Hand-over note: visit to a rental firm that leases machines to jewellery casting shops

They want an automatic wax stone setting machine: it takes loose stones and presses them into the seats of jewellery waxes before casting. Their clients set by hand and lose days before each season. We'd build about 200 a year. They'll pay about 45,000 euros each, so the build should stay near 18,000.

**Work**
- Stones of 0.8 to 3 mm, two sizes loaded at once, at least 200 of each ready to take, warmed to about 60 °C.
- Rings up to 30 mm tall with shanks up to 8 mm thick, and flat waxes up to 40 x 40 mm. Wax and holder weigh up to 0.5 kg.
- Seats may face any way round, up to 75 degrees from upright.
- 2,400 stones an hour while setting, each within 0.1 mm of its seat. More than 5 N on a stone spoils the wax.

**Place**
- One operator sits at it to load and watch. The shop's computer plans the job and stands beside the machine; it needs a network port and a mains socket there.
- Single-phase 220 V, 1.5 kW at most. Shop air at 0.5 MPa.
- Floor place 1,000 mm wide; height up to 1,450 mm.

**Rental life**
- Units move several times a year. Two people roll one through an 800 mm door and onto a tail lift, so 300 kg at most.
- Clients change, and not all are careful. Axes will be run into their ends.
- A travelling fitter must be able to change a worn axis on site within a day.
- Emergency stop to IEC 60204-1, with a deliberate reset.

How it handles stones and waxes, and who makes what, is open.

---

**What 2,400 stones an hour asks for**

I allow 0.4 s for a trip between stones and wax, 0.5 s for a dip into the tray, and 0.9 s to turn the wax and press one stone. One nozzle then needs 2.2 s a stone, or 1,640 an hour. Two carry two stones in 3.1 s, or 2,320. Four carry four in 4.9 s, or 2,940, so the head gets four vacuum nozzles, each with its own lift.

The other loads are small: under 5 N of press and 0.5 kg on the fixture. Stiffness and repeatability size the machine.

**A fixed bridge over two slides**

A moving gantry could serve a fixed tray and wax, but it would carry the bridge's weight on every fore-and-aft move and need driving on both sides. I fix the bridge instead. The head runs left and right on it (370 mm); the stone tray and the wax fixture each have a fore-and-aft slide (300 mm) beneath. With four lifts, a tilt and a turn that makes nine axes.

**Keeping the bridge from twisting**

I take the head at 10 kg, with its centre at most 200 mm ahead of the beam's back: 20 N m of twist, shared by columns 605 mm apart. The beam's floor alone, 142 x 10 mm, has a torsion constant of 142 x 10³ / 3 = 47,000 mm⁴. It would let the tips, 91 mm below the beam's axis, swing 0.22 mm. A closed 80 x 50 x 5 aluminium tube screwed behind it has 949,000 mm⁴. With the short ends of bare floor between tube and columns, the swing falls to about 0.03 mm.

**One drive for three axes**

A belt would suit X's speed and cost less, but its accuracy would depend on tension that nobody checks in a rented machine. X and both Y slides therefore use 16 mm ball screws, and the same type of 400 W servo, coupling, bearing set and milled drive block. That serves the price and the fitter's spares.

- X has a 20 mm lead: 1,500 mm/s at 4,500 rpm, and 2π x 0.9 x 1.27 / 0.020 = 359 N. Starting the head at 10 m/s² takes 100 N, plus the rotor's share.
- Its screw, 526 mm between bearings with a 13 mm root, whirls at about 15.1 x 10⁷ x 13 / 526² = 7,100 rpm.
- Y has a 10 mm lead: 500 mm/s and 718 N.

One bearing pair fixes each screw; the far bearing floats against a wave washer in a 1 mm gap, which takes the 0.2 mm of growth in 30 K. One milled rib sets both rails and the drive block. Two rubber buffers at each end are there for crashes.

**Four nozzles, 20 mm apart**

The lift motors stand at 35 mm pitch. Nozzles at that pitch would span 105 mm, more than the 72 mm of pockets in a tray. Cranked aluminium arms bring them to 20 mm, so four span 60 mm and can dip together into the large stones. Pocket pitches of 4 and 2.5 mm both divide into 20.

Small screws would need a coupling and bearings on every lift. I choose tubular linear motors: 6.2 N continuous, 18.4 N peak. A press at the bottom of the stroke takes 4.1 N for the stone and 5.5 N for the return spring, less 2 N of slide weight: 7.6 N, briefly. That spring lifts the nozzle when power fails.

Each tip is sprung over 2 mm. The spring starts at 3.2 N and adds 0.43 N/mm, so it puts 4.1 N at most on the wax within that travel.

**Warm stones in trays that still fit**

A 100 W mat heats a 200 x 260 x 10 mm aluminium platen. At 1.4 kg it needs 1.4 x 900 x 40 = 50 kJ from room temperature, over eight minutes before losses. Phenolic strips 2 mm thick slow the heat on its way into the box's walls.

Two lift-off trays hold 320 small and 247 large stones. A cold tray is about 0.06 mm shorter between its pins than the hot platen, so one pin enters a round hole and the other a slot. The left half of the small tray has no pockets, because the fourth nozzle can't reach it; the heap of loose stones lies there.

**Turning the wax under a vertical nozzle**

Tilting the nozzles would put four joints on the fast head. I tilt the wax instead, 90 degrees either way. As the tilt goes both ways, 180 degrees of turn reach every direction; the fixture has 240.

The table's top lies on the tilt axis. About 1.2 kg hanging 55 mm below it needs 0.65 N m, and a wax above the axis takes some of that off. The reducer gives 5 N m. It is hollow, so the turn motor's cables pass through. This axis alone has a brake.

**Desk, table and hood at 200 a year**

Press tools don't pay at this volume. The cabinet is laser-cut and bent sheet welded to steel tube, the hood is welded from sheet alone, and both are powder coated. Module bodies and covers are sawn from aluminium extrusions, since their long sections repeat; only seats, datum ribs and holes are machined. The columns and the head's main plates are milled from plate.

The table is 15 mm steel, milled and ground from 20 mm plate and hard chromed. It weighs 60 kg; 10 mm would save 20 kg but keep only (10/15)³ = 30 % of the bending stiffness. Castors carry the machine between clients, and four screw feet lift it off them.

Nothing hangs under the table's front. A drawer on its shelf would leave 550 mm for the knees; without them, 650 - 15 = 635 mm are free. The knee panel rises to the table, to keep fingers out of the mains cabinet behind it.

**Cables, air and stopping**

Each slide has an energy chain with strain relief at both ends. The Y chains bend at 32 mm, so their cables are 6 mm at most. The X chain bends at 70 mm and takes eight cables and the air tube.

The stop button orders a quick stop, and after 0.1 s removes torque from all nine drives and opens two contactors in series. X needs 10 x 1.5 / 0.1 = 150 N, plus the rotor's share, to halt its head in that time. Only the reset button closes the circuit again.

**Building it, and changing an axis**

The frame is welded and coated, then takes feet, electrics and table. The slides, tray unit, fixture, bridge and bench-built head follow, then cables, and the hood last. The electrical plate, 560 x 427 mm, passes the rear door's 580 x 440 mm opening.

Dowels place every module. A Y slide has one in a round hole and one in a slot 340 mm away, so a new one goes back straight. Hatches in the hood bare the beam's end plates.

**Verdict on each target**

The model that follows still lacks the changes asked for below; they hold up its release.

- Place and door: met. 865 of 1,000 mm wide with pendant and air regulator, 1,284 of 1,450 mm high, 720 mm deep over the feet with the tray fully forward, for the 800 mm door.
- Mass: met, 243 of 300 kg.
- Tail lift: not met yet. Rolled sideways, the feet ride 7 mm up and reach 74 mm beyond the wheels, so they touch on a ramp steeper than about 5 degrees. Lower feet must wind up farther; the firm's steepest ramp sets how far.
- Seated operator: to be tested, as the knee room is only 258 mm deep.
- Stone sizes and count: met, 320 pockets for 0.8 to 1.5 mm and 247 for 1.6 to 3 mm, against 200 each.
- Wax size: met. The table is 44 x 46 mm, the vice opens 10 mm, and 50 mm is free under raised nozzles.
- Seat angle: 90 degrees either way covers the 75, but reach is missed. The tips go 55 - 50 = 5 mm below the tilt axis, and a low seat 20 mm out that faces inwards sinks 20 x sin 75° = 19 mm. The lifts need a longer stroke.
- 0.5 kg: to be tested, with a stronger vice. Both drives turn it. The lift-off wax table is the holder and stands on its own spigot, so its vice bears only the wax and a cast foot. Even a solid 40 x 40 x 30 mm at 2 g/cm³ weighs 96 g and, with its centre 18 mm above the jaws' middle, asks 0.94 x 18 = 17 N mm; a press at its edge adds 4.1 x 20 = 82 N mm. On a steep seat 33 mm above the jaws' middle, it adds 4.1 x 33 x sin 75° = 131 N mm. I estimate that the vice holds 120 N mm, so its jaws must be deeper; how hard it may squeeze a wax has to be tested.
- Press: 4.1 of 5 N from the spring, while the tip stays within its 2 mm. Not shown with blow-off, which adds 1.3 N per 0.1 MPa on the 4 mm nozzle and must be throttled.
- Rate: to be tested. Small stones need two dips for four, so I expect about 2,670 an hour.
- 0.1 mm: to be tested. I estimate that a pressing nozzle gives 0.04 mm. Screws that warm by 30 K add up to 0.2 mm, which the controller must correct by camera.
- 60 °C: to be tested.
- 1.5 kW: to be tested. Ratings add up to 1.9 kW, and the computer's socket can draw 0.44 kW more, but the axes don't all work at once. The controller must still be set to hold what all nine drives draw together to 0.75 kW. With 0.15 kW for the 24 V supply, 0.1 kW for the heating mat and 0.44 kW for the socket that makes 1.44 kW, and leaves 0.06 kW for losses; it may cost some rate.
- Air: pressure met, as the regulator covers 0.05 to 0.7 MPa. What the four ejectors draw is still to be worked out.
- Network port and socket: met. Both are on the right side, so neither of the computer's leads goes round the back.
- Runs into an end: missed on tilt, and on X and Y under full thrust; else to be tested. On X the head brings 10 x 1.5² / 2 = 11 J, plus the rotor's share, against 18 J for two buffers. A motor that keeps pushing at its peak adds 1,000 x 0.011 = 11 J, and on Y 2,100 x 0.011 = 23 J. That is too much, so the drives must cut thrust near the ends. In the hardest crash to the left, the side of the head's cover comes out to 351 mm from the machine's middle, and a screw on it to 353 mm. A hood rim 23 mm wide, with its edge at 352 mm, would be grazed, so the rim is 18 mm wide and begins at 357 mm. Tilt and turn have no end stops; only the controller keeps them within their range. Turn can go right round unharmed: no cable rides on it, and its knob sweeps about 41 mm, while the arm's upright stands 106 mm away. Tilt would wring its cables, so it needs rubber-faced stops just past its range, matched to what its reducer bears.
- Emergency stop: circuit provided, to be tested.
- Axis change within a day: to be tested.
- Cost: not costed. Shared drives, extrusions and untooled sheet serve it, but the parts must be priced against 18,000 euros.

Weak spots, of which I accept only the last:
- The hood's front is open for loading, so the slides can crush a hand. An interlocked clear guard must cover their whole stroke and keep all nine drives without torque while open; with it, the machine must still pass the 800 mm door.
- Knee room is only 258 mm deep, because the mains cabinet stands behind it, and tall operators will still need a low stool. If the test with seated operators fails, the knee panel and all that stands behind it must move back.
- The feet wind up only 7 mm clear of the floor for rolling, so sills and tail lifts need a shallow ramp until lower feet are drawn.
- Each lift motor's rod has 0.5 mm of air around it and must be set with a dial when changed.

design.py (build123d, millimetres) builds the pieces and their assembly, and ends with product, the parts list, where each made piece names the folder of its shop programs. Its other words: bodies: what moves as one, the first standing still; joins: how the copies of a body hold; joints: a tree, each at 0 in the pose drawn; stops: copies that meet at the end of a range; loops: pins that close a linkage; couples: gears, screws, belts and cables; springs: their two ends; cables: drawn only; order: each copy with the way it comes from, and how far; show: about six seconds of the product at work; yearly: how many are made in a year; spec: the ratings, loads, sizes and flows of such a product; drives: what moves each axis; tools: tool points with their payload. Part 1 of 6:

FILE: design.py
"""Nine-axis wax stone setting machine: a desk with a bridge, four nozzles, a warm stone tray and a tilt-rotary fixture."""

import math
from collections import defaultdict, namedtuple
from functools import cache

from build123d import *


RIGHT, LEFT, BACK, FRONT, UP, DOWN = (1, 0, 0), (-1, 0, 0), (0, 1, 0), (0, -1, 0), (0, 0, 1), (0, 0, -1)


def both(size, about=0):
    return about - size, about + size


def grid(xs, ys, zs):
    """All points with these coordinates; each is one number or several."""
    xs, ys, zs = (v if isinstance(v, (tuple, list)) else [v] for v in (xs, ys, zs))
    return [(x, y, z) for x in xs for y in ys for z in zs]


def row(count, pitch, about=0):
    return [about + pitch * (k - (count - 1) / 2) for k in range(count)]


def ring(count, circle, start=0):
    turns = [math.radians(start + 360 * k / count) for k in range(count)]
    return [(circle / 2 * math.cos(a), circle / 2 * math.sin(a)) for a in turns]


def shifted(points, x=0, y=0, z=0):
    return [(p[0] + x, p[1] + y, p[2] + z) for p in points]


# ---- Threads and sheet
PITCH = {3: 0.5, 4: 0.7, 5: 0.8, 6: 1, 8: 1.25, 16: 2}
TAP_DRILL = {3: 2.5, 4: 3.3, 5: 4.2, 6: 5, 8: 6.8, 16: 14}
CLEARANCE = {3: 3.4, 4: 4.5, 5: 5.5, 6: 6.6, 8: 9}
COUNTERBORE = {3: 6, 4: 8, 5: 9.5, 6: 11, 8: 14}
CAP_HEAD = {3: 5.5, 4: 7, 5: 8.5, 6: 10, 8: 13}
SOCKET = {3: 2.5, 4: 3, 5: 4, 6: 5, 8: 6}
CLINCH_HOLE = {3: 4.2, 4: 5.4}
SUNK_HEAD = 2.24  # ISO 10642, times the thread
SHEET, THIN_SHEET, BEND = 2, 1.5, 2
M3_SHEET, M4_SHEET = 3, 4  # thick enough to be tapped
LEAD_IN = 0.5
EDGE_BREAK = 0.3  # on cut edges that a hand meets
DOWEL_L = {3: 10, 5: 16}  # ISO 2338 pins; half of each stands in either piece
TIGHT, SLIDING = {d: d - 0.02 for d in DOWEL_L}, {d: d + 0.02 for d in DOWEL_L}  # their reamed holes
REGISTER_PLAY = 0.03

# ---- Base: origin on the floor, in the middle of the footprint
WIDTH, DEPTH = 750, 680
TABLE_Z, TABLE_T = 650, 15
FRAME_TOP, SKIRT_Z = TABLE_Z - TABLE_T, 95
KNEE_X, KNEE_Y = 297, -82
SLOT_X = 313  # half the gap between the posts
TUBE_W, TUBE_H, TUBE_WALL, TUBE_R = 60, 40, 4, 6
POST_X, POST_Y = WIDTH / 2 - SHEET - TUBE_W / 2, DEPTH / 2 - SHEET - TUBE_W / 2
SILL_W, SILL_L, SILL_T, SILL_Z = 70, 672, 10, 87
SILL_X, SILL_TOP = WIDTH / 2 - SHEET - SILL_W / 2, SILL_Z + SILL_T
PAD_W, PAD_T = 40, 8
RAIL_Z = FRAME_TOP - PAD_T - TUBE_H / 2
POST_L = RAIL_Z - TUBE_H / 2 - SILL_TOP
MID_RAIL_Y, PAN_TOP = -48, SILL_TOP + SHEET
LOW_RAIL_Z = PAN_TOP + TUBE_H / 2
FOOT_Y, FOOT_D, CASTOR_Y = 305, 98, 185
FRAME_EARTH = (-150, FOOT_Y, PAN_TOP + TUBE_H)  # on the lower rear rail
CASTOR_HOLES = grid(both(25), both(27), 0)
TABLE_SCREWS = grid(both(POST_X), row(3, FOOT_Y), TABLE_Z) + grid(0, (MID_RAIL_Y, FOOT_Y), TABLE_Z)
DOOR_X, DOOR_Z, DOOR_LAP = 310, (123, 603), 20  # the electrical plate passes its opening
DOOR_SCREWS = grid(both(DOOR_X - DOOR_LAP / 2), DEPTH / 2, row(3, 170, sum(DOOR_Z) / 2))
FAN_AT, FAN_HOLES = grid(both(130), DEPTH / 2, 480), grid(both(52.5), 0, both(52.5))  # 120 mm fans
INLET_AT = (-WIDTH / 2, 220, 200)  # on the left skin
AIR_INLET_AT, RESET_AT = (-WIDTH / 2, 120, 400), (-WIDTH / 2, 30, 540)
SOCKET_AT, SOCKET_HOLES = (WIDTH / 2, 214, 428), grid(0, both(30), 0)  # 86 mm wall socket
CORD_AT = (WIDTH / 2, 70, 325)
NETWORK_AT = (WIDTH / 2, 160, 243)  # on the wall socket's side, for the computer

# ---- Electrical plate: origin on its face, at the height of the floor
CARRIER_X, CARRIER_W, CARRIER_T, CARRIER_Z = both(268), 30, 6, (LOW_RAIL_Z + TUBE_H / 2, RAIL_Z - TUBE_H / 2)  # two bars between the middle rails
PANEL_X, PANEL_Y, PANEL_Z = 280, MID_RAIL_Y + TUBE_W / 2 - TUBE_R + M4_SHEET, (150, 577)
PANEL_SCREW_Z, EARTH_AT, LOCK_WASHER_T = (165, 562), (-228, 0, 252), 0.5
PANEL_SCREWS = grid(CARRIER_X, 0, PANEL_SCREW_Z)
Case = namedtuple("Case", "width depth height places")
EAR = 7  # from a case to its mounting holes
AC_DRIVE = Case(40, 150, 150, grid(row(4, 52, -155), 0, 484))
DC_DRIVE = Case(26, 76, 104, grid(row(5, 36, 35), 0, 484))
SUPPLY_48 = Case(215, 30, 115, [(-145, 0, 322)])
SUPPLY_24 = Case(159, 30, 97, [(50, 0, 322)])
CONTROLLER = Case(110, 45, 115, [(195, 0, 335)])
PLUG_L, SUPPLY_TERMINALS = 10, row(7, 9.5)
AC_PLUGS = {"mains": (-9, 25, 10, 30), "motor": (-9, -45, 10, 36), "bus": (9, 25, 12, 28), "stop": (9, -10, 9, 14), "encoder": (9, -45, 9, 18)}  # x, z, width, height
DC_PLUGS = {"stop": (0, 48, 14, 6), "supply": (0, 32, 10, 22), "bus": (0, 0, 14, 24), "motor": (0, -32, 10, 24)}
CONTROLLER_PLUGS = {"bus": (-35, 42, 16, 14), "io": (5, 42, 36, 10), "scanner": (40, 42, 16, 10), "stop": (40, 0, 16, 10), "supply": (-35, -42, 20, 10), "pendant": (5, -42, 20, 10), "network": (40, -42, 16, 14)}
REGULATOR = Case(40, 50, 100, [(-WIDTH / 2, 220, 470)])  # outside on the left skin, where it is read, set and drained
DIN_AT, DIN_L, DIN_HOLES = (0, 0, 199), 490, both(236)  # 35 mm rail
DIN_GEAR = {"Breaker": ([-207], 36, 70, 82), "Socket breaker": ([-169], 36, 70, 82), "Mains filter": ([-126], 45, 55, 85), "Contactor": ([-78, -30], 45, 85, 78),
            "Safety relay": ([18], 45, 110, 98), "Network switch": ([58], 30, 75, 100), "Terminal row": ([150], 140, 42, 50)}  # x of each, width, depth, height
IO_BOARD, IO_BOARD_AT, BOARD_T, BOARD_EDGE, SPACER_H = (110, 100), (195, 0, 484), 1.6, 5, 5
IO_PLUGS = {"supply": (-37, 42), "controller": (5, 41), "start box": (46, 26), "x limit": (46, 10), "y1 limit": (46, -3), "y2 limit": (46, -16), "b home": (46, -29), "fan 1": (-46, 18), "fan 2": (-46, 6),
            "lamp": (-46, -6), "blower": (-46, -18), "brake": (-34, -42), "beacon": (-17, -42), "head": (18, -41)}

# ---- Hood: origin in the middle of the table top
HOOD_H, HOOD_R, HOOD_FRONT, HOOD_SOLE_W, RIM_W, LINER_W = 572, 48, -12, 23, 18, 18  # the head's cover passes inside the rim, even in a crash
HOOD_BACK = DEPTH / 2 - SHEET
HOOD_SCREWS = grid(both(361), (40, 300), SHEET)
BACK_BORDER, BACK_LAP = 42, 22
BACK_SCREWS = grid(row(3, 344), DEPTH / 2, (BACK_BORDER - 11, HOOD_H - BACK_BORDER + 11))
HATCH_Y, HATCH_Z = (73, 238), (203, 418)
HATCH_OPENING = (78, 215), (225, 395)  # bares all screws of the beam's end plate
HATCH_KNOB = (135, 385)  # the hatch is let down by it, and hangs on it in the opening
HATCH_SCREWS = [(160, 212), (160, 409), (227, 228), (227, 379)]
LAMP_Y, LAMP_L = 24, 430
LAMP_SCREWS = grid((-205, -185, -90, 0, 90, 185), LAMP_Y, HOOD_H)
BEACON_AT, BEACON_D, BEACON_H, BEACON_HOLES = (209, 280, HOOD_H), 56, 62, grid(both(18), 0, 0)
PENDANT_Y, HOOK_Z, HOOK_REACH = 47, 414, 17
HOOK_W, HOOK_TIP_W, HOOK_TAPER = 22, 12, (5, 10)  # the tongue narrows to find the pendant's window
HOOK_SCREWS = grid(WIDTH / 2, both(6, PENDANT_Y), 447)
HOOK_SPARE_HOLES = grid(WIDTH / 2, both(17, 31), 478) + [(WIDTH / 2, 31, 469)]
PENDANT_AT = (WIDTH / 2 + SHEET + BEND, PENDANT_Y, HOOK_Z)  # origin where it bears on its hook
PENDANT_T, PENDANT_HEAD, PENDANT_GRIP, PENDANT_Z = 27, 130, 106, (-261, -119, -99, 14)

# ---- Linear modules: origin under the body's front end, y along the screw
Guide = namedtuple("Guide", "width height waist pitch screw sink top gap block_w block_l steel_l along across thread_depth")
GUIDE_9 = Guide(9, 6.5, 7.4, 20, 3, 3.5, 10, 2, 20, 29, 19, 10, 15, 3.5)  # miniature 9
GUIDE_15_MINI = Guide(15, 10, 12.6, 40, 3, 4.5, 16, 4, 32, 58.8, 43.4, 25, 25, 4)  # miniature 15 long
GUIDE_15 = Guide(15, 12.5, 11, 60, 4, 5.3, 24, 4.5, 34, 40.1, 23.1, 0, 26, 6)  # size 15 short
END_T, BUFFER_D, BUFFER_L, BUFFER_X, BUFFER_RISE = 12, 16, 20, 36, 5  # two buffers at each end take 18 J in 11 mm, and the blocks stay on their rails
DATUM_H, TONGUE_W, TONGUE_LEAD = 2, 20, 12  # one milled rib: both rails lie against its flanks, and the drive block rides on its tongue
AXIS_RISE = 35  # from the floor of a module to its screw
BLOCK_W, BLOCK_L, BLOCK_TOP, BLOCK_STEP = 90, 74, 30, 22  # drive block, about the screw
BLOCK_SCREWS = grid(both(30), (22, 50), BLOCK_TOP)
BEARING_D, BEARING_PAIR, FLOATING_D = 28, 16, 26  # 7001 pair and 6000
RETAINER_T, RETAINER_SCREWS = 5, grid(both(19), 0, both(10))
SERVO_FLANGE, SERVO_PILOT, SERVO_L = 60, 50, 96  # 400 W servo flange; its register is bored 50 H7
LID_SCREWS = grid(both(39), (19, 67), BLOCK_TOP)
FLOATING_W, FLOAT, BEARING_NIP = 8, 1, 0.3  # the floating ring's room; how far the fixed ring stands out to be clamped
SERVO_SCREWS = [(x, 0, z) for x, z in ring(4, 70, 45)]
NUT_D, NUT_RECESS, NUT_FLANGE = 28, 12, 10  # DIN 69051 nut for a 16 mm screw
NUT_SCREWS = [(x, 0, z) for x, z in ring(4, 38, 45)]
LOCK_NUT_L, COUPLING_Y, COUPLING_L = 10, 28, 32


def block_screws(g, z, x=0, y=0):
    """A short block has two screws, the others four."""
    return grid(both(g.across / 2, x), sorted(set(both(g.along / 2, y))), z)


class Module(namedtuple("Module", "width height floor length travel overrun lead rpm saddle_l saddle_w deck wing guide rail_x rail_l blocks")):
    """travel: the working stroke, which the controller keeps; overrun: the free way from each of its ends to the buffers."""
    axis_z = property(lambda m: m.floor + AXIS_RISE)
    start = property(lambda m: BUFFER_L + m.overrun + m.saddle_l / 2)  # the saddle's middle at the front end of the stroke
    middle = property(lambda m: m.start + m.travel / 2)
    block_y = property(lambda m: 2 * m.middle)
    seat_z = property(lambda m: m.floor + m.guide.top)
    top = property(lambda m: m.height + 2)
    datum_x = property(lambda m: m.rail_x - m.guide.width / 2)
    datum_top = property(lambda m: m.floor + DATUM_H)
    keel_x = property(lambda m: m.rail_x - m.guide.block_w / 2)  # the saddle's shoulder, against the blocks of one rail
    rail_holes = property(lambda m: row(round(m.rail_l / m.guide.pitch), m.guide.pitch))
    deck_screws = property(lambda m: [p for x in both(m.rail_x) for y in m.blocks for p in block_screws(m.guide, m.deck, x, y)])
    end_pins = property(lambda m: grid(both(m.rail_x + 2), 0, m.floor / 2))
    wing_pins = property(lambda m: [(side * sum(m.wing) / 2, side * 19.5, m.top) for side in (-1, 1)])


Y_MODULE = Module(103, 73, 8, 504, 300, 5, 10, 3000, 80, 93, 61, (34.5, 44.5), GUIDE_15_MINI, 30, 400, (0,))
X_MODULE = Module(142, 85, 10, 700, 370, 10, 20, 4500, 96, 122, 64, (38.5, 46.5), GUIDE_15, 44, 520, both(27))
Y_FRONT, Y1_X, Y2_X = -296, -174, 200
Y1_POSE, Y2_POSE, X_POSE = 108, 171, 313
Y_SEAT_X, Y_LIP_X, Y_LIP_Z, Y_WALL = 42, 45.5, (64.5, 72), 4
Y_TABLE_SCREWS, Y_TABLE_PINS = grid(both(14), (30, 400), Y_MODULE.datum_top), grid(0, (45, 385), 0)
Y_PIN_SLOT_W, Y_PIN_SLOT_L = 5 + REGISTER_PLAY, 8  # the front dowel places a module; the rear one only aims it, in a slot along the body
Y_CORNER_PORTS, Y_COVER_PORTS, Y_FLOOR_PORTS = grid(both(48.5), 0, 68.5), grid(both(12), 0, 68.5), grid(both(20), 0, 4.3)
Y_COVER_W, Y_COVER_LAP = 67, 12
Y_COVER_SCREWS = grid(both(12), Y_COVER_LAP / 2, BLOCK_STEP)  # in the drive block's step
CLAMP_SCREWS = grid(both(24), -END_T / 2, Y_MODULE.height)
ANGLE_W, ANGLE_T, ANGLE_H, ANGLE_L, ANGLE_FOOT = 100, 6, 31, 30, 8
ANGLE_WALL_SCREWS, ANGLE_FOOT_SCREWS = grid(both(41), -END_T, 23), grid(both(41), -END_T - 18, ANGLE_FOOT)
Y_WING_SCREWS = grid(both(39.5), both(28), Y_MODULE.top)
DECK_W, DECK_L, DECK_T = 105, 90, 14
DECK_TOP = Y_MODULE.top + DECK_T
CAP_SCREWS = grid(both(44), 0, Y_MODULE.top + DECK_T / 2)  # the saddle plate's end caps
LOAD_SCREWS, LOAD_PINS = grid(both(12.5), both(32), 0), grid(0, both(37), 0)  # tray box and tilt bracket on the saddle plate
SENSOR_T, SENSOR_HOLES = 8, both(5, -4)
Y_SENSOR = (Y_MODULE.width / 2, 394, 48)  # switches 1 past the stroke's rear end; the absolute encoders keep both ends
Y_SPARE_HOLES = row(4, 20, 330), 64  # along the body, and their height
BEAM_BACK, BEAM_Z = 165, 966
BEAM_LEFT = -X_MODULE.length / 2
X_SEAT_X, X_RIB_X, X_SEAM, X_WALL, X_COVER_W = 54, 62, 16, 4, 75
X_BASE_PORTS, X_SIDE_PORTS, X_COVER_PORTS = grid(both(30), 0, 5), grid(both(66.5), 0, (20.5, 80.5)), grid(both(20), 0, 80.5)
X_WING_SCREWS = grid(both(42.5), row(3, 38), X_MODULE.top)
X_SENSOR = (X_MODULE.width / 2, 120, 68)  # under the beam; switches 1 past the stroke's left end
X_FAR_SENSOR_Y = 422  # on top of the beam; switches 1 past the stroke's right end
X_MOTOR_HOLE = (-X_MODULE.width / 2, 631, X_MODULE.axis_z)
COLUMN_X, COLUMN_T, COLUMN_Y, TOE_L, TOE_H = 302.5, 25, (115, 217), 22, 25
COLUMN_NECK = 30  # behind the beam
COLUMN_STEP_GAP = 1  # under the beam's extruded edge: the dowels alone set its height
BEAM_RISE = BEAM_Z - TABLE_Z
COLUMN_BEAM_SCREWS = grid(0, BEAM_BACK + COLUMN_NECK, both(20, BEAM_RISE))
COLUMN_TOE_SCREWS = grid(0, (COLUMN_Y[0] - 12, COLUMN_Y[1] + 12), TOE_H)
COLUMN_FOOT_PINS, COLUMN_BEAM_PIN = grid(0, (COLUMN_Y[0] + 15, COLUMN_Y[1] - 15), 0), (0, BEAM_BACK, BEAM_RISE)
SPINE_X, SPINE_H, SPINE_T, SPINE_WALL, SPINE_R = (-289, 259.5), 80, 50, 5, 5  # a closed tube behind the beam bears the head's twist
SPINE_SCREWS = grid([-271 + 105 * k for k in range(6)], BEAM_BACK + SPINE_T, both(30, BEAM_Z))
DUCT_W, DUCT_L, DUCT_H, DUCT_R = 30, 50, 380, 4.5
DUCT_AT = (COLUMN_X - COLUMN_T / 2 - DUCT_W / 2, BEAM_BACK + SHEET + DUCT_L / 2, TABLE_Z)
DUCT_HOLE = DUCT_W / 2 - 1, DUCT_L / 2 - 1  # half sizes, in the table
DUCT_SCREWS = (60, 200)  # above the table
BEAM_TOP = BEAM_Z + X_MODULE.width / 2
GUARD_X, GUARD_Z, GUARD_SCREWS = (-245, 207), (BEAM_TOP - 15, 1068), grid(row(2, 400, -20), BEAM_BACK, BEAM_TOP - 6)
CHAIN_COVER_X, CHAIN_COVER_Y, CHAIN_COVER_Z = (208, 289), 109, 1071
CHAIN_COVER_SCREWS = grid(DUCT_AT[0], DUCT_AT[1] + DUCT_L / 2, (1010, 1022))

# ---- Energy chains. reach, holes: the end links' screws, from their pin and across; flat: links that never lift; rise: from run to run
Chain = namedtuple("Chain", "pitch height width plate pin screw reach holes links flat bend rise lanes")
Y_LANES = {"power": (10.7, 0, 6), "data": (4.4, 0, 6), "encoder": (-1.7, 0, 5.5), "motor": (-7.1, 2.4, 4.5), "brake": (-7.1, -2.3, 4), "earth": (-11.6, 0, 3)}  # across, outward, diameter
X_LANES = tuple((across, out, 6) for out, count in ((3.3, 5), (-3.3, 4)) for across in row(5, 6.4)[:count])  # eight cables and the air tube, in two layers
X_CHAIN = Chain(33, 26, 44, 2.4, 8, 4, 23, both(8), 21, 7, 30, 140, X_LANES)
Y_CHAIN = Chain(20, 15, 35, 1.6, 5, 3, 14, both(4.5), 20, 4, 38, 64, tuple(Y_LANES.values()))  # 10 of headroom under tray box and tilt cover
CHAIN_LIFT, RELIEF_L = 0.3, 8  # the end links' soles, and their clamps for the cables
X_CHAIN_Y, X_CHAIN_PIN = 136, 195
Y_CHAIN_X, Y_CHAIN_PIN, Y_CHAIN_END = 75, 270, -20


def lanes(*names):
    return {name: (-Y_LANES[name][0], -2 * Y_LANES[name][1], Y_LANES[name][2]) for name in names}


# The table is the cabinet's roof: each cable pierces a sealed entry, which also grips it. cables: x, y and diameter of each
Entry = namedtuple("Entry", "at hole panel cables")
TABLE_BUSHES = {"Tray chain bush": Entry((Y1_X - Y_CHAIN_X, 62, TABLE_Z), 36, TABLE_T, {**lanes("power", "data", "motor"), "start box": (0, 10, 7)}),
                "Fixture chain bush": Entry((Y2_X + Y_CHAIN_X, 62, TABLE_Z), 36, TABLE_T, lanes(*Y_LANES)),
                "Tray motor bush": Entry((Y1_X - 70, 257, TABLE_Z), 30, TABLE_T, {"motor": (-3, 7, 6), "encoder": (5, -3, 5), "y1 limit": (-3, -7, 3), "x limit": (-8, -1, 4)}),
                "Fixture motor bush": Entry((Y2_X - 70, 257, TABLE_Z), 30, TABLE_T, {"motor": (-3, 7, 6), "encoder": (5, -3, 5)}),
                "Hood bush": Entry((268, 257, TABLE_Z), 30, TABLE_T, {"lamp": (-4, 4, 4), "beacon": (4, 4, 4), "y2 limit": (-3, -7, 3)})}
CHAIN_LEDGE_L, CHAIN_LEDGE_SCREWS = 56, grid(DECK_W / 2, both(12), Y_MODULE.top + 8)

# ---- Head: origin in the middle of the head plate's lower front edge
HEAD_AT = (-15, 54, 891)
PLATE_T, HEAD_PLATE_X, HEAD_TOP = 12, 77, 286.5
CARRIAGE_X, CARRIAGE_H, CARRIAGE_STEP = (-80, 143), 160, (70, 149)
CARRIAGE_SCREWS, CARRIAGE_PINS = ([(BEAM_LEFT + X_POSE + y - HEAD_AT[0], PLATE_T, BEAM_Z - x - HEAD_AT[2]) for x, y, _ in points] for points in (X_WING_SCREWS, X_MODULE.wing_pins))
HEAD_SCREWS, HEAD_PINS = grid(both(70), 0, (12, 115)), grid(both(70), PLATE_T, 48)
FLAG_SCREWS = grid(both(6, 32), 1.5 * PLATE_T, 0)
FAR_FLAG_SHIFT = (-92, 0, CARRIAGE_STEP[1] + SHEET)  # the second flag, on the carriage's top edge
Z_PITCH, NOZZLE_PITCH, Z_TRAVEL, TIP_TRAVEL = 35, 20, 55, 2
Z_X, NOZZLE_X, NOZZLE_Y, ROD_Y = row(4, Z_PITCH), row(4, NOZZLE_PITCH), -116, -52
Z_RAIL_L = Z_TRAVEL + GUIDE_9.block_l
Z_RAIL_Z = 86  # its middle
Z_BLOCK_Z = Z_RAIL_Z + Z_TRAVEL / 2
Z_RAIL_HOLES = row(4, GUIDE_9.pitch)
Z_RAIL_PINS = grid([x + GUIDE_9.width / 2 + 1.5 for x in Z_X], 0, both(30, Z_RAIL_Z))  # each rail lies against two
PAD_RUBBER, STOP_L, STOP_H, STOP_T, STOP_HOLES = 3, 126, 12, 9, both(Z_PITCH)
STOP_Z = both(Z_RAIL_L / 2 + PAD_RUBBER + STOP_H / 2, Z_RAIL_Z)
SLIDE_W, SLIDE_T, SLIDE_Z = 22, 5, (54, 137)
SLIDE_FACE = -GUIDE_9.top - SLIDE_T
SLIDE_SCREWS = grid(both(GUIDE_9.across / 2), SLIDE_FACE, both(GUIDE_9.along / 2, Z_BLOCK_Z))
ARM_W, ARM_H, ARM_KNEE, ARM_BOSS = 12, 20, -86, 17
ARM_Z, ARM_HOLES = SLIDE_Z[0] + ARM_H / 2, both(5)
SLIDE_RIB_W, SLIDE_RIB_H, SLIDE_RIB_Z = (16, 5), 5, (SLIDE_Z[0] + ARM_H + 0.5, Z_BLOCK_Z + GUIDE_9.steel_l / 2)  # it tapers from the arm to pass between the block's screws, and keeps a pressing nozzle in line
ARM_SCREWS, ARM_SCREW_SINK = grid(0, -GUIDE_9.top, [ARM_Z + z for z in ARM_HOLES]), 3  # their play lets the arm be set square on its slide
ARM_SLIT_L, ARM_SLIT_W, PINCH_Y = 40, 2.5, ROD_Y - 6  # a screw across the slit draws the arm's two cheeks onto the motor's rod
READER_X, READER_Z, READER_HOLES = 17.5, 74, both(7)
STATOR_W, STATOR_Z, STATOR_HOLES, STATOR_PLUG = 20, (115, 198), [(-6.5, 168), (6.5, 190)], (0, 26, 152)
STATOR_PINS, AIR_GAP = [(-x, z) for x, z in STATOR_HOLES], 0.5  # the rod touches nothing in its coils: the rail alone guides it
ROD_D, ROD_L, ROD_CAP_D, ROD_CAP_T = 6, 220, 11, 6
CAP_NECK_D, CAP_NECK_L = 8, 4  # the cap's neck centres the return spring, and gives its coils room at the bottom of the stroke
ROD_Z = ARM_Z - ARM_H / 2  # the rod passes the arm's whole height in an H7 seat, parallel to the arm's foot within 0.01
ROD_WASHER_T = 0.8  # ISO 7093 M3 on the rod's lower end: the shoulder that the arm stops on
RETURN_SPRING = dict(wire=0.6, outer=10, active_coils=26, free_length=130, fitted_length=ROD_Z + ROD_L + CAP_NECK_L - STATOR_Z[1])  # 2.6 to 5.5 N lift a slide of 2 N
BRIDGE_Z, BRIDGE_WEB, BRIDGE_CHEEK, BRIDGE_REACH = (160, 204), 10, 12.5, -66
BRIDGE_FACE = ROD_Y + STATOR_W / 2
BRIDGE_SCREWS, BRIDGE_PINS = grid(both(72), 0, (170, 195)), grid(both(72), 0, 182)
BRIDGE_STATOR_PINS = [(x + u, BRIDGE_FACE, z) for x in Z_X for u, z in STATOR_PINS]
BARREL_D, BARREL_L, BARREL_Z, TIP_Z = 12, 73, 6, -16
BARREL_SEAT_D = 10  # in the arm, above the barrel's shoulder
GLAND_L, COLLAR_D, COLLAR_T, NOZZLE_D = 11, 6.6, 3, 4
TIP_SPRING = dict(wire=0.5, outer=4.8, active_coils=16, free_length=27.5, fitted_length=20)  # 3.2 N, against 1 N of vacuum on the nozzle
CAMERA_W, CAMERA_L, CAMERA_HOLES = 29, 30, both(6)
EYE_Y, EYE_Z, EYE_POST_SCREWS = -77.5, 143, grid(0, BRIDGE_FACE, (168, 180))
COVER_X, COVER_Y, COVER_Z, COVER_STEP = 80, (-94, 48), (111, 288), 208
COVER_SIDE_SCREW, COVER_TOP_SCREWS = (-60, 197), grid(both(68), PLATE_T / 2, HEAD_TOP)
FACIA_X, FACIA_Y, FACIA_TOP, FACIA_FEET = 77.5, COVER_Y[0] + 2, 282, (67, -83, -18)  # the switch bracket, just behind the cover's windows
FACIA_SCREWS = grid(both(73.5), (-48, -24), BRIDGE_Z[1])
GAUGE_AT, GAUGE_W, GAUGE_H = grid(17, FACIA_Y, row(4, 15, 249)), 41, 10
TUBE_BLOCK_AT, TUBE_BLOCK_W, TUBE_BLOCK_T, TUBE_PITCH = (-55, FACIA_Y, 261), 32, 12, 4.4
TUBE_BLOCK_SCREWS = grid(both(10), 0, 11)
HEAD_BOARD, HEAD_BOARD_AT = (110, 68), (0, 0, 246)
HEAD_PLUGS = {"trunk": (30, -24), "valves": (-31, -24), **{f"switch {k + 1}": (x, 26) for k, x in enumerate(row(4, 16, 10))}}
EJECTOR_AT, EJECTOR_HOLES = (0, PLATE_T, 228), grid(both(42), 0, 0)
HEAD_WINDOW = (-60, 60), (170, 194)
CHAIN_ARM_X, CHAIN_ARM_W, CHAIN_ARM_Z = 23.5, 40, (256, 286)
CABLE_DROP_X = 64  # the x chain's cables turn down here, past its strain relief
CHAIN_ARM_NUTS = grid(CHAIN_ARM_X, [X_CHAIN_Y - HEAD_AT[1] + u for u in X_CHAIN.holes], CHAIN_ARM_Z[1])
CHAIN_ARM_SCREWS = grid(both(11, CHAIN_ARM_X), PLATE_T, 266)
SCANNER_X, SCANNER_Y, SCANNER_Z = (82, 133), (-166, -29), (26, 123)
SCANNER_MID = sum(SCANNER_X) / 2
SCANNER_SCREWS, SCANNER_PLUGS = grid(both(17, SCANNER_MID), (-140, -68), SCANNER_Z[1]), grid(both(8, SCANNER_MID), -40, SCANNER_Z[1])
MOUNT_X, MOUNT_FACE, MOUNT_Z, MOUNT_T, SHELF_FRONT = (81, 134), -8, (14, 159), 8, -158
MOUNT_SCREWS = grid(both(16, SCANNER_MID), MOUNT_FACE, 146) + [(SCANNER_MID, MOUNT_FACE, 24)]
SHELF_SCREWS = grid(both(16, SCANNER_MID), MOUNT_FACE, SCANNER_Z[1] + MOUNT_T / 2)
STRUT_SHELF_SCREWS, STRUT_BACK_SCREWS = grid(MOUNT_X[1], (-120, -88), SCANNER_Z[1] + MOUNT_T / 2), grid(MOUNT_X[1], 2, (36, 105))

# ---- Tray box: origin in the middle of its underside
BOX_X, BOX_Y, BOX_FLOOR, BOX_TOP, BOX_WALL, PLATEN_T, PANE_T = 100, 130, 12, 82, 10, 10, 3
PLATEN_TOP = BOX_TOP + PLATEN_T
WALL_Y, WALL_SCREW_X = BOX_Y - BOX_WALL / 2, both(60)
PANE_SCREW_Z = (20, 72)
BOX_BUTTON, THERMOSTAT_AT, THERMOSTAT_CUT = (-71, 44), (5, 31), (71, 29)  # panel cut-out 71 x 29
BLOWER_AT, BLOWER_D, BLOWER_H, BLOWER_HOLES, PORT_D = (44, 73), 90, 45, grid(both(30), 0, 0), 16
UP_CAMERA_AT, WINDOW_D = (-36, 25), 16  # the fourth nozzle reaches it 10 inside the stroke
BOX_ENTRY = Entry((-Y_CHAIN_X, 60, BOX_FLOOR), 34, BOX_FLOOR, lanes("power", "data", "motor"))
TERMINALS_AT, TERMINALS_H, TERMINAL_POLES, TERMINAL_HOLES = (-70, -8, BOX_FLOOR), 16, row(3, 10), grid(both(19), 0, 0)  # live, neutral and earth
FLOOR_EARTH, PLATEN_EARTH = (-50, -40, BOX_FLOOR), (-88, -20, BOX_TOP)
BREAK_T = 2  # keeps the platen's heat from the walls and the slide
WALL_TOP = BOX_TOP - BREAK_T
PLENUM_X, PLENUM_Y, PLENUM_H = 84, (64, 119), 3
TRAY_W, TRAY_L, TRAY_T, TRAY_Y = 87, 70, 5, 93
TRAY_FLOOR, TRAY_RIM, TRAY_WELL_Y = 4, 3, (-32, 26)  # the rim keeps the stones in while they are brushed over the pockets
TRAY_PINS, TRAY_PIN_L, TRAY_PIN_HOLE = grid((-35, 28), 31, 0), 12, 3.05  # they stand 2 high in blind holes with a wide lead-in: a tray tips off them, and seats one way only
TRAY_SLOT_L, TRAY_HOLE_DEPTH, TRAY_LEAD_IN = 6, 3, 0.8  # the right pin places a tray; the left one only aims it, in a slot, so a cold tray seats on the hot platen
SCOOP_W, SCOOP_Y, SCOOP_H = 24, (44, 61), 5  # a fingertip gets under each tray's front edge
TRAY_X = both(TRAY_W / 2 + 0.25)
Sieve = namedtuple("Sieve", "xs ys hole seat")  # each tray takes one size of stone, and its pitch goes into the nozzles' pitch
FINE_SIEVE = Sieve(row(16, NOZZLE_PITCH / 8, 18.75), row(20, NOZZLE_PITCH / 8, -2), 0.6, 1.6)  # stones of 0.8 to 1.5; its left half, which the fourth nozzle can't reach, holds the heap
COARSE_SIEVE = Sieve(row(19, NOZZLE_PITCH / 5), row(13, NOZZLE_PITCH / 5, -2), 1.2, 3.2)  # stones of 1.6 to 3
HEATER_X, HEATER_Y, HEATER_T, INSULATOR_X, INSULATOR_T = 82, (52, 118), 1.5, 94, 3
HEATER_SCREWS = grid(both(89), (58, 108), BOX_TOP)  # beside the mat, on spacers of its thickness
PROBE_AT, CUT_OUT_AT, CUT_OUT_HOLES = (-12, 46, BOX_TOP), (12, 36, BOX_TOP), grid(both(12), 0, 0)
FENCE_X, FENCE_W, FENCE_T, FENCE_HOLES = 92.5, 10, 3, row(3, 26)  # it guides the right tray onto its pins

# ---- Tilt-rotary unit: origin on the tilt axis, above the middle of its saddle
TILT_RISE = 86
TILT_BOX_X, TILT_BOX_Y, TILT_BOX_TOP = (-31, 70), 45, 32
TILT_WALL, TILT_FOOT_X, TILT_FOOT_T = 10, (-47, 22), 10
TILT_BOX_SCREWS = (15, -66)
TILT_EARTH = (12, 0, TILT_FOOT_T - TILT_RISE)
TILT_TOP_SCREW = (TILT_BOX_X[0] + TILT_WALL / 2, 0, TILT_BOX_TOP)
COVER_EARTH = (-8, TILT_BOX_Y, 20)
GEAR_FACE, GEAR_W, GEAR_DROP, GEAR_BORE, PINION_D = -53, 60, 38, 20, 19.8  # hollow rotary table, size 60
GEAR_SCREWS = grid(TILT_BOX_X[0], both(24), (24, -66))
FLANGE_CIRCLE = 37
FLANGE_SCREWS = [(GEAR_FACE, y, z) for y, z in ring(6, FLANGE_CIRCLE)]
SMALL_SERVO_SCREWS = [(0, y, z) for y, z in ring(2, 46, 45)]  # 100 W servo flange
CRANK_W, CRANK_T, CRANK_END, CRANK_Z, CRANK_PILOT = 50, 28, -211, (-83, -44), 26
TURN_X = -187
TURN_GEAR_D, TURN_GEAR_H = 34, 28
TURN_GEAR_SCREWS = [(x, y, 0) for x, y in ring(4, 28)]
NEMA_17 = grid(both(15.5), both(15.5), 0)
TILT_SERVO_L, TURN_MOTOR_L = 95, 35
TILT_HUB, TURN_HUB = (8, PINION_D, 13), (5, 18.8, 9)  # bore, outside, length
SPINDLE_D, SPINDLE_Z, SPINDLE_SCREWS = 24, (-50, -24), [(x, y, 0) for x, y in ring(3, 11, 180)]
SPINDLE_PILOT, SPINDLE_FLANGE, PILOT_L, SPINDLE_PIN = 5, 32, 2, (0, 9.5, SPINDLE_Z[1])  # centred in the gear's output and in the seat
TURN_FLAG_AT = (SPINDLE_D / 2, 0, CRANK_Z[1] + 4.5)  # a steel screw head that passes the home sensor once a turn
TURN_SENSOR_X = TURN_X + 28.5
RISER_X, RISER_D, RISER_Z = GEAR_FACE - CRANK_T / 2, 12, (CRANK_Z[1] - 7, -11)  # the turn motor's cables rise here to the hollow flange, in a liner
SENSOR_LEAD_X = -101
SEAT_W, SEAT_L, WAX_TABLE_T, SPIGOT_D, SPIGOT_L, KNOB_Z = 46, 48, 8, 20, 10, -13
CLOCK_PIN, CLOCK_PIN_HOLE = (15, -15, -WAX_TABLE_T), 3.05  # clocks the wax table on its seat
VICE_X, VICE_Y, VICE_H = 19, (-2, 17), 6.5  # a vice sunk in the wax table grips a ring's shank, or the foot of a flat wax's cast jig
JAW_X, JAW_T, JIG_X, JIG_T, JAW_GUIDE_L = 15.4, 8, 10.5, 1, 24  # 50 N from the thumb screw hold 120 N mm; the press asks 47
JAW_GUIDES, THUMB_STUD = grid(both(12.5), SEAT_L / 2 - 1, -VICE_H / 2), 18

# ---- Start box: origin in the middle of its underside
START_AT, START_W, START_H, START_L, START_CAP = (-340, -201, TABLE_Z), 44, 46, 156, 3
START_WALL, START_BUTTONS = 3, row(4, 33)
START_PORTS = grid(both(18), 0, both(19, START_H / 2))
START_SCREWS = grid(0, (START_BUTTONS[0], START_BUTTONS[-1]), START_WALL)


# ======== Features that the pieces share
PLANES = {"x": (Plane.YZ, 1), "y": (Plane.XZ, -1), "z": (Plane.XY, 1)}
CUT = Mode.SUBTRACT
ON_END = (Align.CENTER, Align.CENTER, Align.MIN)


def facing(point, way):
    return Plane(origin=point, z_dir=way).location


def back(way):
    return tuple(-v for v in way)


def block(xs, ys, zs, mode=Mode.ADD):
    with Locations((sum(xs) / 2, sum(ys) / 2, sum(zs) / 2)):
        Box(*(abs(b - a) for a, b in (xs, ys, zs)), mode=mode)


def outline(plane, corners):
    """A sketch through corners (u, v) or (u, v, radius)."""
    if sum(a[0] * b[1] - a[1] * b[0] for a, b in zip(corners, [*corners[1:], corners[0]])) < 0:
        corners = corners[::-1]
    with BuildSketch(plane) as sketch:
        Polygon(*[c[:2] for c in corners], align=None)
        for radius in {c[2] for c in corners if len(c) > 2 and c[2]}:
            fillet([v for v in sketch.vertices() if any(c[2:] == (radius,) and math.dist(c[:2], (v.X, v.Y)) < 1e-6 for c in corners)], radius)
    return sketch.sketch


def prism(axis, span, corners, mode=Mode.ADD):
    """An outline extruded along an axis; its corners lie on the other two axes, in the order x, y, z."""
    plane, sign = PLANES[axis]
    extrude(outline(plane.offset(sign * span[0]), corners), amount=span[1] - span[0], dir=plane.z_dir * sign, mode=mode)


def turned(corners, mode=Mode.ADD):
    """A profile (radius, z) revolved about z."""
    revolve(outline(Plane.XZ, corners).faces(), Axis.Z, mode=mode)


def oblong(us, vs, radius=0):
    return [(us[0], vs[0], radius), (us[1], vs[0], radius), (us[1], vs[1], radius), (us[0], vs[1], radius)]


def symmetric(half):
    return [*half, *[(-c[0], *c[1:]) for c in reversed(half)]]


def folded(face, t):
    """The section of a bent sheet, from the corners of one face; the metal lies to the left. A third number is a bend's inside radius."""
    near, far = [], []
    for k, corner in enumerate(face):
        ways = [(Vector(b[:2]) - Vector(a[:2])).normalized() for a, b in zip(face[max(k - 1, 0):], face[max(k - 1, 0) + 1:k + 2])]
        left = sum((Vector(-w.Y, w.X) for w in ways), Vector()) / (1 + ways[0].dot(ways[1]) if ways[1:] else 1)
        inside = corner[2] if len(corner) > 2 else min(BEND, t)
        radii = (0, 0) if not ways[1:] else (inside + t, inside) if ways[0].cross(ways[1]).Z > 0 else (inside, inside + t)
        near.append((*corner[:2], radii[0]))
        far.append((corner[0] + left.X * t, corner[1] + left.Y * t, radii[1]))
    return near + far[::-1]


def break_edges(sheet, way):
    """Chamfers the cut edges of a sheet's face that looks that way, and of the bends and flanges that carry that face on."""
    skin = [max(sheet.faces().filter_by(GeomType.PLANE), key=lambda f: f.area * f.normal_at().dot(Vector(way)))]
    for face in skin:
        skin += [f for f in sheet.faces() if f not in skin and any(e in face.edges() and f.normal_at(e @ 0.5).dot(face.normal_at(e @ 0.5)) > 0.99 for e in f.edges())]
    edges = [e for face in skin for e in face.edges()]
    chamfer([e for e in edges if edges.count(e) == 1], EDGE_BREAK)


def pegs(d, points, way, length, mode=Mode.ADD):
    with Locations(*[facing(p, way) for p in points]):
        Cylinder(d / 2, length, align=ON_END, mode=mode)


def drill(d, points, way, depth):
    pegs(d, points, way, depth, CUT)


def clear(m, points, way, depth):
    drill(CLEARANCE[m], points, way, depth)


def tap(m, points, way, depth):
    """Blind threads; the tap drill goes on for three pitches."""
    drill(m, points, way, depth)
    drill(TAP_DRILL[m], points, way, depth + 3 * PITCH[m])


def clinch(m, points, way):
    drill(CLINCH_HOLE[m], points, way, SHEET)


def counterbore(m, points, way, depth, sink):
    clear(m, points, way, depth)
    drill(COUNTERBORE[m], points, way, sink)


def cone(mouth, foot, points, way):
    with Locations(*[facing(p, way) for p in points]):
        Cone(mouth / 2, foot / 2, (mouth - foot) / 2, align=ON_END, mode=CUT)


def countersink(m, points, way, depth):
    clear(m, points, way, depth)
    cone(SUNK_HEAD * m, CLEARANCE[m], points, way)


def seat(d, point, way, depth):
    """A bored seat with its lead-in."""
    drill(d, [point], way, depth)
    cone(d + 2 * LEAD_IN, d, [point], way)


def tight(d, points, way, depth=None):
    """Reamed holes that dowels are pressed into; blind unless a depth is given."""
    drill(TIGHT[d], points, way, depth or DOWEL_L[d] / 2 + 2)


def sliding(d, points, way, depth=None):
    """Reamed holes that slide over dowels."""
    drill(SLIDING[d], points, way, depth or DOWEL_L[d] / 2 + 2)


def hexagon(flats):
    return ring(6, flats / math.cos(math.pi / 6))


def case_holes(case):
    return grid(0, 0, both(case.height / 2 + EAR))


def board_holes(size):
    return grid(both(size[0] / 2 - BOARD_EDGE), both(size[1] / 2 - BOARD_EDGE), 0)


def upright(points, at):
    """Points of a board that stands on a plate facing y."""
    return [(at[0] + x, at[1], at[2] + y) for x, y, _ in points]


# ======== Base
def box_tube(width, height, length):
    with BuildPart() as tube:
        with BuildSketch():
            RectangleRounded(width, height, TUBE_R)
            RectangleRounded(width - 2 * TUBE_WALL, height - 2 * TUBE_WALL, TUBE_R - TUBE_WALL, mode=CUT)
        extrude(amount=length / 2, both=True)
    return tube.part


@cache
def make_post():
    return box_tube(TUBE_W, TUBE_W, POST_L)


@cache
def make_side_rail():
    with BuildPart() as rail:
        add(box_tube(TUBE_W, TUBE_H, SILL_L))
        clear(8, grid(0, TUBE_H / 2, row(3, FOOT_Y)), FRONT, TUBE_WALL)  # room for the table screws' tips
    return rail.part


@cache
def make_cross_rail():
    with BuildPart() as rail:
        add(box_tube(TUBE_W, TUBE_H, 2 * SLOT_X))
        clear(8, [(0, TUBE_H / 2, 0)], FRONT, TUBE_WALL)
        drill(4, [(0, TUBE_H / 2, -FRAME_EARTH[0])], FRONT, TUBE_WALL)
    return rail.part


@cache
def make_plate_carrier():
    with BuildPart() as bar:
        block(both(CARRIER_W / 2), (-CARRIER_T, 0), CARRIER_Z)
        drill(5, grid(0, 0, PANEL_SCREW_Z), FRONT, CARRIER_T)
    return bar.part


@cache
def make_table_pad():
    with BuildPart() as pad:
        prism("z", (0, PAD_T), oblong(both(PAD_W / 2), both(PAD_W / 2), 4))
        drill(8, [(0, 0, PAD_T)], DOWN, PAD_T)
    return pad.part


@cache
def make_sill():
    with BuildPart() as sill:
        prism("z", (0, SILL_T), oblong(both(SILL_W / 2), both(SILL_L / 2), 3))
        drill(16, grid(POST_X - SILL_X, both(FOOT_Y), 0), UP, SILL_T)
        drill(6, [p for y in both(CASTOR_Y) for p in shifted(CASTOR_HOLES, y=y)], UP, SILL_T)
    return sill.part


def side_skin():
    with BuildPart() as skin:
        prism("z", (SKIRT_Z, FRAME_TOP), folded([(KNEE_X, -DEPTH / 2), (WIDTH / 2, -DEPTH / 2), (WIDTH / 2, DEPTH / 2), (SLOT_X, DEPTH / 2)], SHEET))
        break_edges(skin, RIGHT)
    return skin.part


@cache
def make_right_skin():
    with BuildPart() as skin:
        add(side_skin())
        prism("x", (WIDTH / 2 - SHEET, WIDTH / 2), oblong(both(24, SOCKET_AT[1]), both(26, SOCKET_AT[2]), 3), CUT)
        clinch(4, shifted(SOCKET_HOLES, *SOCKET_AT), LEFT)
        drill(14, [CORD_AT], LEFT, SHEET)
        drill(20.5, [NETWORK_AT], LEFT, SHEET)
    return skin.part


REGULATOR_SCREWS = shifted(case_holes(REGULATOR), *REGULATOR.places[0])

@cache
def make_left_skin():
    with BuildPart() as skin:
        add(side_skin())
        mirror(about=Plane.YZ, mode=Mode.REPLACE)
        prism("x", (-WIDTH / 2, SHEET - WIDTH / 2), oblong(both(24, INLET_AT[1]), both(14, INLET_AT[2]), 1), CUT)  # IEC 60320 C14 inlet with switch
        for d, at in ((14.5, AIR_INLET_AT), (19.3, RESET_AT)):
            drill(d, [at], RIGHT, SHEET)
        clinch(4, REGULATOR_SCREWS, RIGHT)
    return skin.part


@cache
def knee_sheet():
    front = SHEET - DEPTH / 2
    with BuildPart() as panel:
        prism("z", (SKIRT_Z, FRAME_TOP), folded([(-KNEE_X, front), (-KNEE_X, KNEE_Y), (KNEE_X, KNEE_Y), (KNEE_X, front)], SHEET))
    return panel.part


def make_knee_panel():
    with BuildPart() as panel:
        add(knee_sheet())
        chamfer(panel.faces().sort_by(Axis.Z)[0].edges().filter_by(lambda e: e.length > SHEET + EDGE_BREAK), EDGE_BREAK)
    return panel.part


@cache
def make_floor_pan():
    with BuildPart() as pan:
        prism("z", (SILL_TOP, PAN_TOP), oblong(both(SLOT_X - 1), (KNEE_Y + SHEET, DEPTH / 2 - SHEET), 2))
    return pan.part


@cache
def rear_sheet():
    span = (DEPTH / 2 - SHEET, DEPTH / 2)
    with BuildPart() as frame:
        prism("y", span, oblong(both(SLOT_X), (SKIRT_Z, FRAME_TOP)))
        prism("y", span, oblong(both(DOOR_X - DOOR_LAP), (DOOR_Z[0] + DOOR_LAP, DOOR_Z[1] - DOOR_LAP), 8), CUT)
        clinch(4, DOOR_SCREWS, FRONT)
    return frame.part


def make_rear_frame():
    with BuildPart() as frame:
        add(rear_sheet())
        chamfer([e for face in frame.faces().filter_by(Axis.Y) for e in face.outer_wire().edges()], EDGE_BREAK)
    return frame.part


@cache
def make_rear_door():
    with BuildPart() as door:
        prism("y", (DEPTH / 2, DEPTH / 2 + SHEET), oblong(both(DOOR_X), DOOR_Z, 6))
        with BuildSketch(Plane.XZ.offset(-DEPTH / 2)):  # a grille over each fan, and an inlet under it
            with Locations(*[(x, z) for x, _, high in FAN_AT for z in (high, 270)]):
                with GridLocations(10, 1, 9, 1):
                    SlotOverall(90, 6, rotation=90)
        extrude(amount=-SHEET, mode=CUT)
        clear(4, DOOR_SCREWS + [p for at in FAN_AT for p in shifted(FAN_HOLES, *at)], BACK, SHEET)
    return door.part


@cache
def make_electrical_plate():
    cases = (AC_DRIVE, DC_DRIVE, SUPPLY_48, SUPPLY_24, CONTROLLER)
    with BuildPart() as plate:
        prism("y", (-M4_SHEET, 0), oblong(both(PANEL_X), PANEL_Z, 5))
        clear(5, PANEL_SCREWS, FRONT, M4_SHEET)
        drill(4, [p for case in cases for at in case.places for p in shifted(case_holes(case), *at)] + shifted(grid(DIN_HOLES, 0, 0), *DIN_AT) + [EARTH_AT], FRONT, M4_SHEET)
        drill(3, upright(board_holes(IO_BOARD), IO_BOARD_AT), FRONT, M4_SHEET)
    return plate.part


TABLE_PINS = [p for x in (Y1_X, Y2_X) for p in shifted(Y_TABLE_PINS, x, Y_FRONT)] + [p for x in both(COLUMN_X) for p in shifted(COLUMN_FOOT_PINS, x)]


@cache
def make_table():
    """Origin in the middle of its top."""
    on_top = lambda points: [(x, y, 0) for x, y, _ in points]
    modules = [(Y1_X, -1), (Y2_X, 1)]
    with BuildPart() as table:
        prism("z", (-TABLE_T, 0), oblong(both(WIDTH / 2), both(DEPTH / 2), 4))
        for bush in TABLE_BUSHES.values():
            drill(bush.hole, on_top([bush.at]), DOWN, TABLE_T)
        tight(5, TABLE_PINS, DOWN, TABLE_T)
        prism("z", (-TABLE_T, 0), oblong(both(DUCT_HOLE[0], DUCT_AT[0]), both(DUCT_HOLE[1], DUCT_AT[1]), 8), CUT)
        countersink(8, on_top(TABLE_SCREWS), DOWN, TABLE_T)
        drill(8, on_top([p for x in both(COLUMN_X) for p in shifted(COLUMN_TOE_SCREWS, x)]), DOWN, TABLE_T)
        drill(5, on_top(HOOD_SCREWS + [p for x, _ in modules for p in shifted(Y_TABLE_SCREWS + ANGLE_FOOT_SCREWS, x, Y_FRONT)]), DOWN, TABLE_T)
        drill(4, on_top(shifted(START_SCREWS, *START_AT)), DOWN, TABLE_T)
        tap(3, [(x + side * Y_CHAIN_X + u, Y_FRONT + Y_CHAIN_PIN + Y_CHAIN.reach, 0) for x, side in modules for u in Y_CHAIN.holes], DOWN, 6)
    return table.part


# ======== Hood
def arch(inset, foot=0):
    """The hood's outline, that far inside its skin."""
    x, top = WIDTH / 2 - inset, HOOD_H - inset
    return [(x, foot), (x, top, HOOD_R - inset), (-x, top, HOOD_R - inset), (-x, foot)]


@cache
def make_hood_shell():
    x, inside = WIDTH / 2, HOOD_R - SHEET
    with BuildPart() as shell:
        prism("y", (HOOD_FRONT + SHEET, HOOD_BACK), folded([(x - HOOD_SOLE_W, 0), (x, 0), (x, HOOD_H, inside), (-x, HOOD_H, inside), (-x, 0), (HOOD_SOLE_W - x, 0)], SHEET))
        prism("x", both(x), oblong(*HATCH_OPENING, 5), CUT)
        prism("z", (0, SHEET), oblong(both(x - 9), (74, 172), 3), CUT)  # the feet pass the beam's ends
        break_edges(shell, UP)
        clear(4, [(x, y, z) for y, z in HATCH_SCREWS], LEFT, WIDTH)
        clear(5, HOOD_SCREWS, DOWN, SHEET)
        clear(4, LAMP_SCREWS + shifted(BEACON_HOLES, *BEACON_AT), DOWN, SHEET)
        drill(12, [BEACON_AT], DOWN, SHEET)
        clinch(3, HOOK_SCREWS, LEFT)
        drill(2.4, HOOK_SPARE_HOLES, LEFT, SHEET)
    return shell.part


@cache
def make_hood_rim():
    with BuildPart() as rim:
        prism("y", (HOOD_FRONT, HOOD_FRONT + SHEET), arch(0) + arch(RIM_W)[::-1])
        break_edges(rim, FRONT)
    return rim.part


@cache
def make_rim_liner():
    with BuildPart() as liner:
        prism("y", (HOOD_FRONT + SHEET, HOOD_FRONT + SHEET + LINER_W), arch(RIM_W - SHEET, SHEET) + arch(RIM_W, SHEET)[::-1])
    return liner.part


@cache
def make_back_frame():
    span = (HOOD_BACK, DEPTH / 2)
    with BuildPart() as frame:
        prism("y", span, arch(0))
        prism("y", span, oblong(both(WIDTH / 2 - BACK_BORDER), (BACK_BORDER, HOOD_H - BACK_BORDER), 12), CUT)
        clinch(4, BACK_SCREWS, FRONT)
    return frame.part


@cache
def make_back_cover():
    border = BACK_BORDER - BACK_LAP
    with BuildPart() as cover:
        prism("y", (DEPTH / 2, DEPTH / 2 + THIN_SHEET), oblong(both(WIDTH / 2 - border), (border, HOOD_H - border), 12))
        clear(4, BACK_SCREWS, BACK, THIN_SHEET)
    return cover.part


@cache
def make_hatch():
    with BuildPart() as hatch:
        prism("x", both(M4_SHEET / 2), oblong(HATCH_Y, HATCH_Z, 4))
        drill(4, [(M4_SHEET / 2, y, z) for y, z in [*HATCH_SCREWS, HATCH_KNOB]], LEFT, M4_SHEET)
    return hatch.part


@cache
def make_pendant_hook():
    """Origin on the hood's wall, level with the hook's seat."""
    with BuildPart() as hook:
        prism("y", both(HOOK_W / 2), folded([(0, 41), (0, -SHEET), (HOOK_REACH, -SHEET), (HOOK_REACH, 9)], SHEET))
        for root, tip in zip(both(HOOK_W / 2), both(HOOK_TIP_W / 2)):
            prism("z", (-SHEET, 9), [(HOOK_TAPER[0], root), (HOOK_TAPER[1], tip), (HOOK_REACH, tip), (HOOK_REACH, root)], CUT)
        clear(3, shifted(HOOK_SCREWS, -WIDTH / 2, -PENDANT_Y, -HOOK_Z), RIGHT, SHEET)
    return hook.part


# ======== Start box
def start_box_section():
    x, wall, boss = START_W / 2, START_WALL, 8
    room = [(x - boss, wall), (x - boss, boss, 2), (x - wall, boss), (x - wall, START_H - boss), (x - boss, START_H - boss, 2), (x - boss, START_H - wall)]
    return oblong(both(x), (0, START_H), 2), symmetric(room)


@cache
def make_start_box():
    outside, room = start_box_section()
    with BuildPart() as box:
        prism("y", both(START_L / 2), outside)
        prism("y", both(START_L / 2), room, CUT)
        drill(19.2, grid(0, START_BUTTONS, START_H), DOWN, START_WALL)  # 19 mm snap-in push buttons
        clear(4, START_SCREWS, DOWN, START_WALL)
        for y, way in zip(both(START_L / 2), (BACK, FRONT)):
            tap(3, shifted(START_PORTS, y=y), way, 8)
    return box.part


@cache
def make_start_box_cap():
    with BuildPart() as cap:
        prism("y", both(START_CAP / 2), oblong(both(START_W / 2), (0, START_H), 2))
        clear(3, shifted(START_PORTS, y=-START_CAP / 2), BACK, START_CAP)
        drill(12, [(0, -START_CAP / 2, START_H / 2)], BACK, START_CAP)
    return cap.part


# ======== Linear modules and bridge
def floor_section(m, seat_x, stock):
    """Half of a module's floor, from its seat's edge to the top of the datum rib."""
    return [(seat_x, m.floor - 1), (seat_x, m.floor + stock), (m.datum_x + stock, m.floor + stock), (m.datum_x + stock, m.datum_top)]


def y_body_section(stock=0):
    """The extrusion; its floor is milled from that much more."""
    m, x = Y_MODULE, Y_MODULE.width / 2
    grooves = [c for z in (24, 60) for c in ((x, z), (x - 1, z), (x - 1, z + 2), (x, z + 2))]
    return symmetric([(x, 0), *grooves, (x, Y_LIP_Z[1], 1), (Y_LIP_X, Y_LIP_Z[1]), (Y_LIP_X, Y_LIP_Z[0]), (x - Y_WALL, Y_LIP_Z[0]),
                      (x - Y_WALL, m.floor - 1), *floor_section(m, Y_SEAT_X, stock)])


def machine_module_floor(m):
    """The datum rib narrows to the drive block's tongue; the threads of rails and block; the end plate's dowels."""
    step, end, wide = m.block_y - TONGUE_LEAD, m.block_y + BLOCK_L, m.datum_x + 1
    beside = [(wide, step), (TONGUE_W / 2, step, 10.5), (TONGUE_W / 2, end)]
    prism("z", (m.floor, m.datum_top), symmetric([(wide, m.length + 1), *beside]), CUT)
    tight(3, m.end_pins, BACK)
    drill(m.guide.screw, grid(both(m.rail_x), [m.middle + y for y in m.rail_holes], m.floor), DOWN, m.floor)
    drill(5, [(x, m.block_y + y, m.floor) for x, y, _ in BLOCK_SCREWS], DOWN, m.floor)


@cache
def make_y_body():
    m = Y_MODULE
    with BuildPart() as body:
        prism("y", (0, m.length), y_body_section())
        machine_module_floor(m)
        counterbore(5, Y_TABLE_SCREWS, DOWN, m.datum_top, 5)
        sliding(5, Y_TABLE_PINS[:1], UP, m.datum_top)
        with BuildSketch(Plane(Y_TABLE_PINS[1])):
            SlotOverall(Y_PIN_SLOT_L, Y_PIN_SLOT_W, rotation=90)
        extrude(amount=m.datum_top, mode=CUT)
        tap(3, Y_CORNER_PORTS + Y_FLOOR_PORTS, BACK, 9)
        for side, way in ((1, LEFT), (-1, RIGHT)):  # the limit sensor goes on either side
            drill(3, [(side * Y_SENSOR[0], Y_SENSOR[1], Y_SENSOR[2] + v) for v in SENSOR_HOLES], way, Y_WALL)
            drill(2.5, grid(side * Y_SENSOR[0], *Y_SPARE_HOLES), way, 2.5)
    return body.part


def cover_section(width, top, ports, rib):
    x = ports[1][0]
    return symmetric([(width / 2, top, 1), (width / 2, top - 3), (x + rib / 2, top - 3), (x + rib / 2, top - rib, 1), (x - rib / 2, top - rib, 1), (x - rib / 2, top - 3)])


def y_cover_section():
    return cover_section(Y_COVER_W, Y_MODULE.height, Y_COVER_PORTS, 8)


@cache
def make_y_cover():
    m = Y_MODULE
    with BuildPart() as cover:
        prism("y", (0, m.block_y + Y_COVER_LAP - 0.5), y_cover_section())
        tap(3, Y_COVER_PORTS, BACK, 9)
        countersink(3, [(x, m.block_y + y, m.height) for x, y, _ in Y_COVER_SCREWS], DOWN, 8)
    return cover.part


def end_plate_seats(m):
    seat(FLOATING_D, (0, 0, m.axis_z), FRONT, FLOATING_W + FLOAT)
    tap(4, grid(both(BUFFER_X), 0, m.axis_z + BUFFER_RISE), FRONT, 7.5)
    sliding(3, m.end_pins, FRONT)


@cache
def make_y_end_plate():
    m = Y_MODULE
    with BuildPart() as plate:
        prism("y", (-END_T, 0), oblong(both(m.width / 2), (0, m.height), 2))
        end_plate_seats(m)
        clear(3, Y_CORNER_PORTS + Y_COVER_PORTS, FRONT, END_T)
        countersink(3, shifted(Y_FLOOR_PORTS, y=-END_T), BACK, END_T)
        drill(5, ANGLE_WALL_SCREWS, BACK, END_T)
        tap(3, CLAMP_SCREWS, DOWN, 7)
    return plate.part
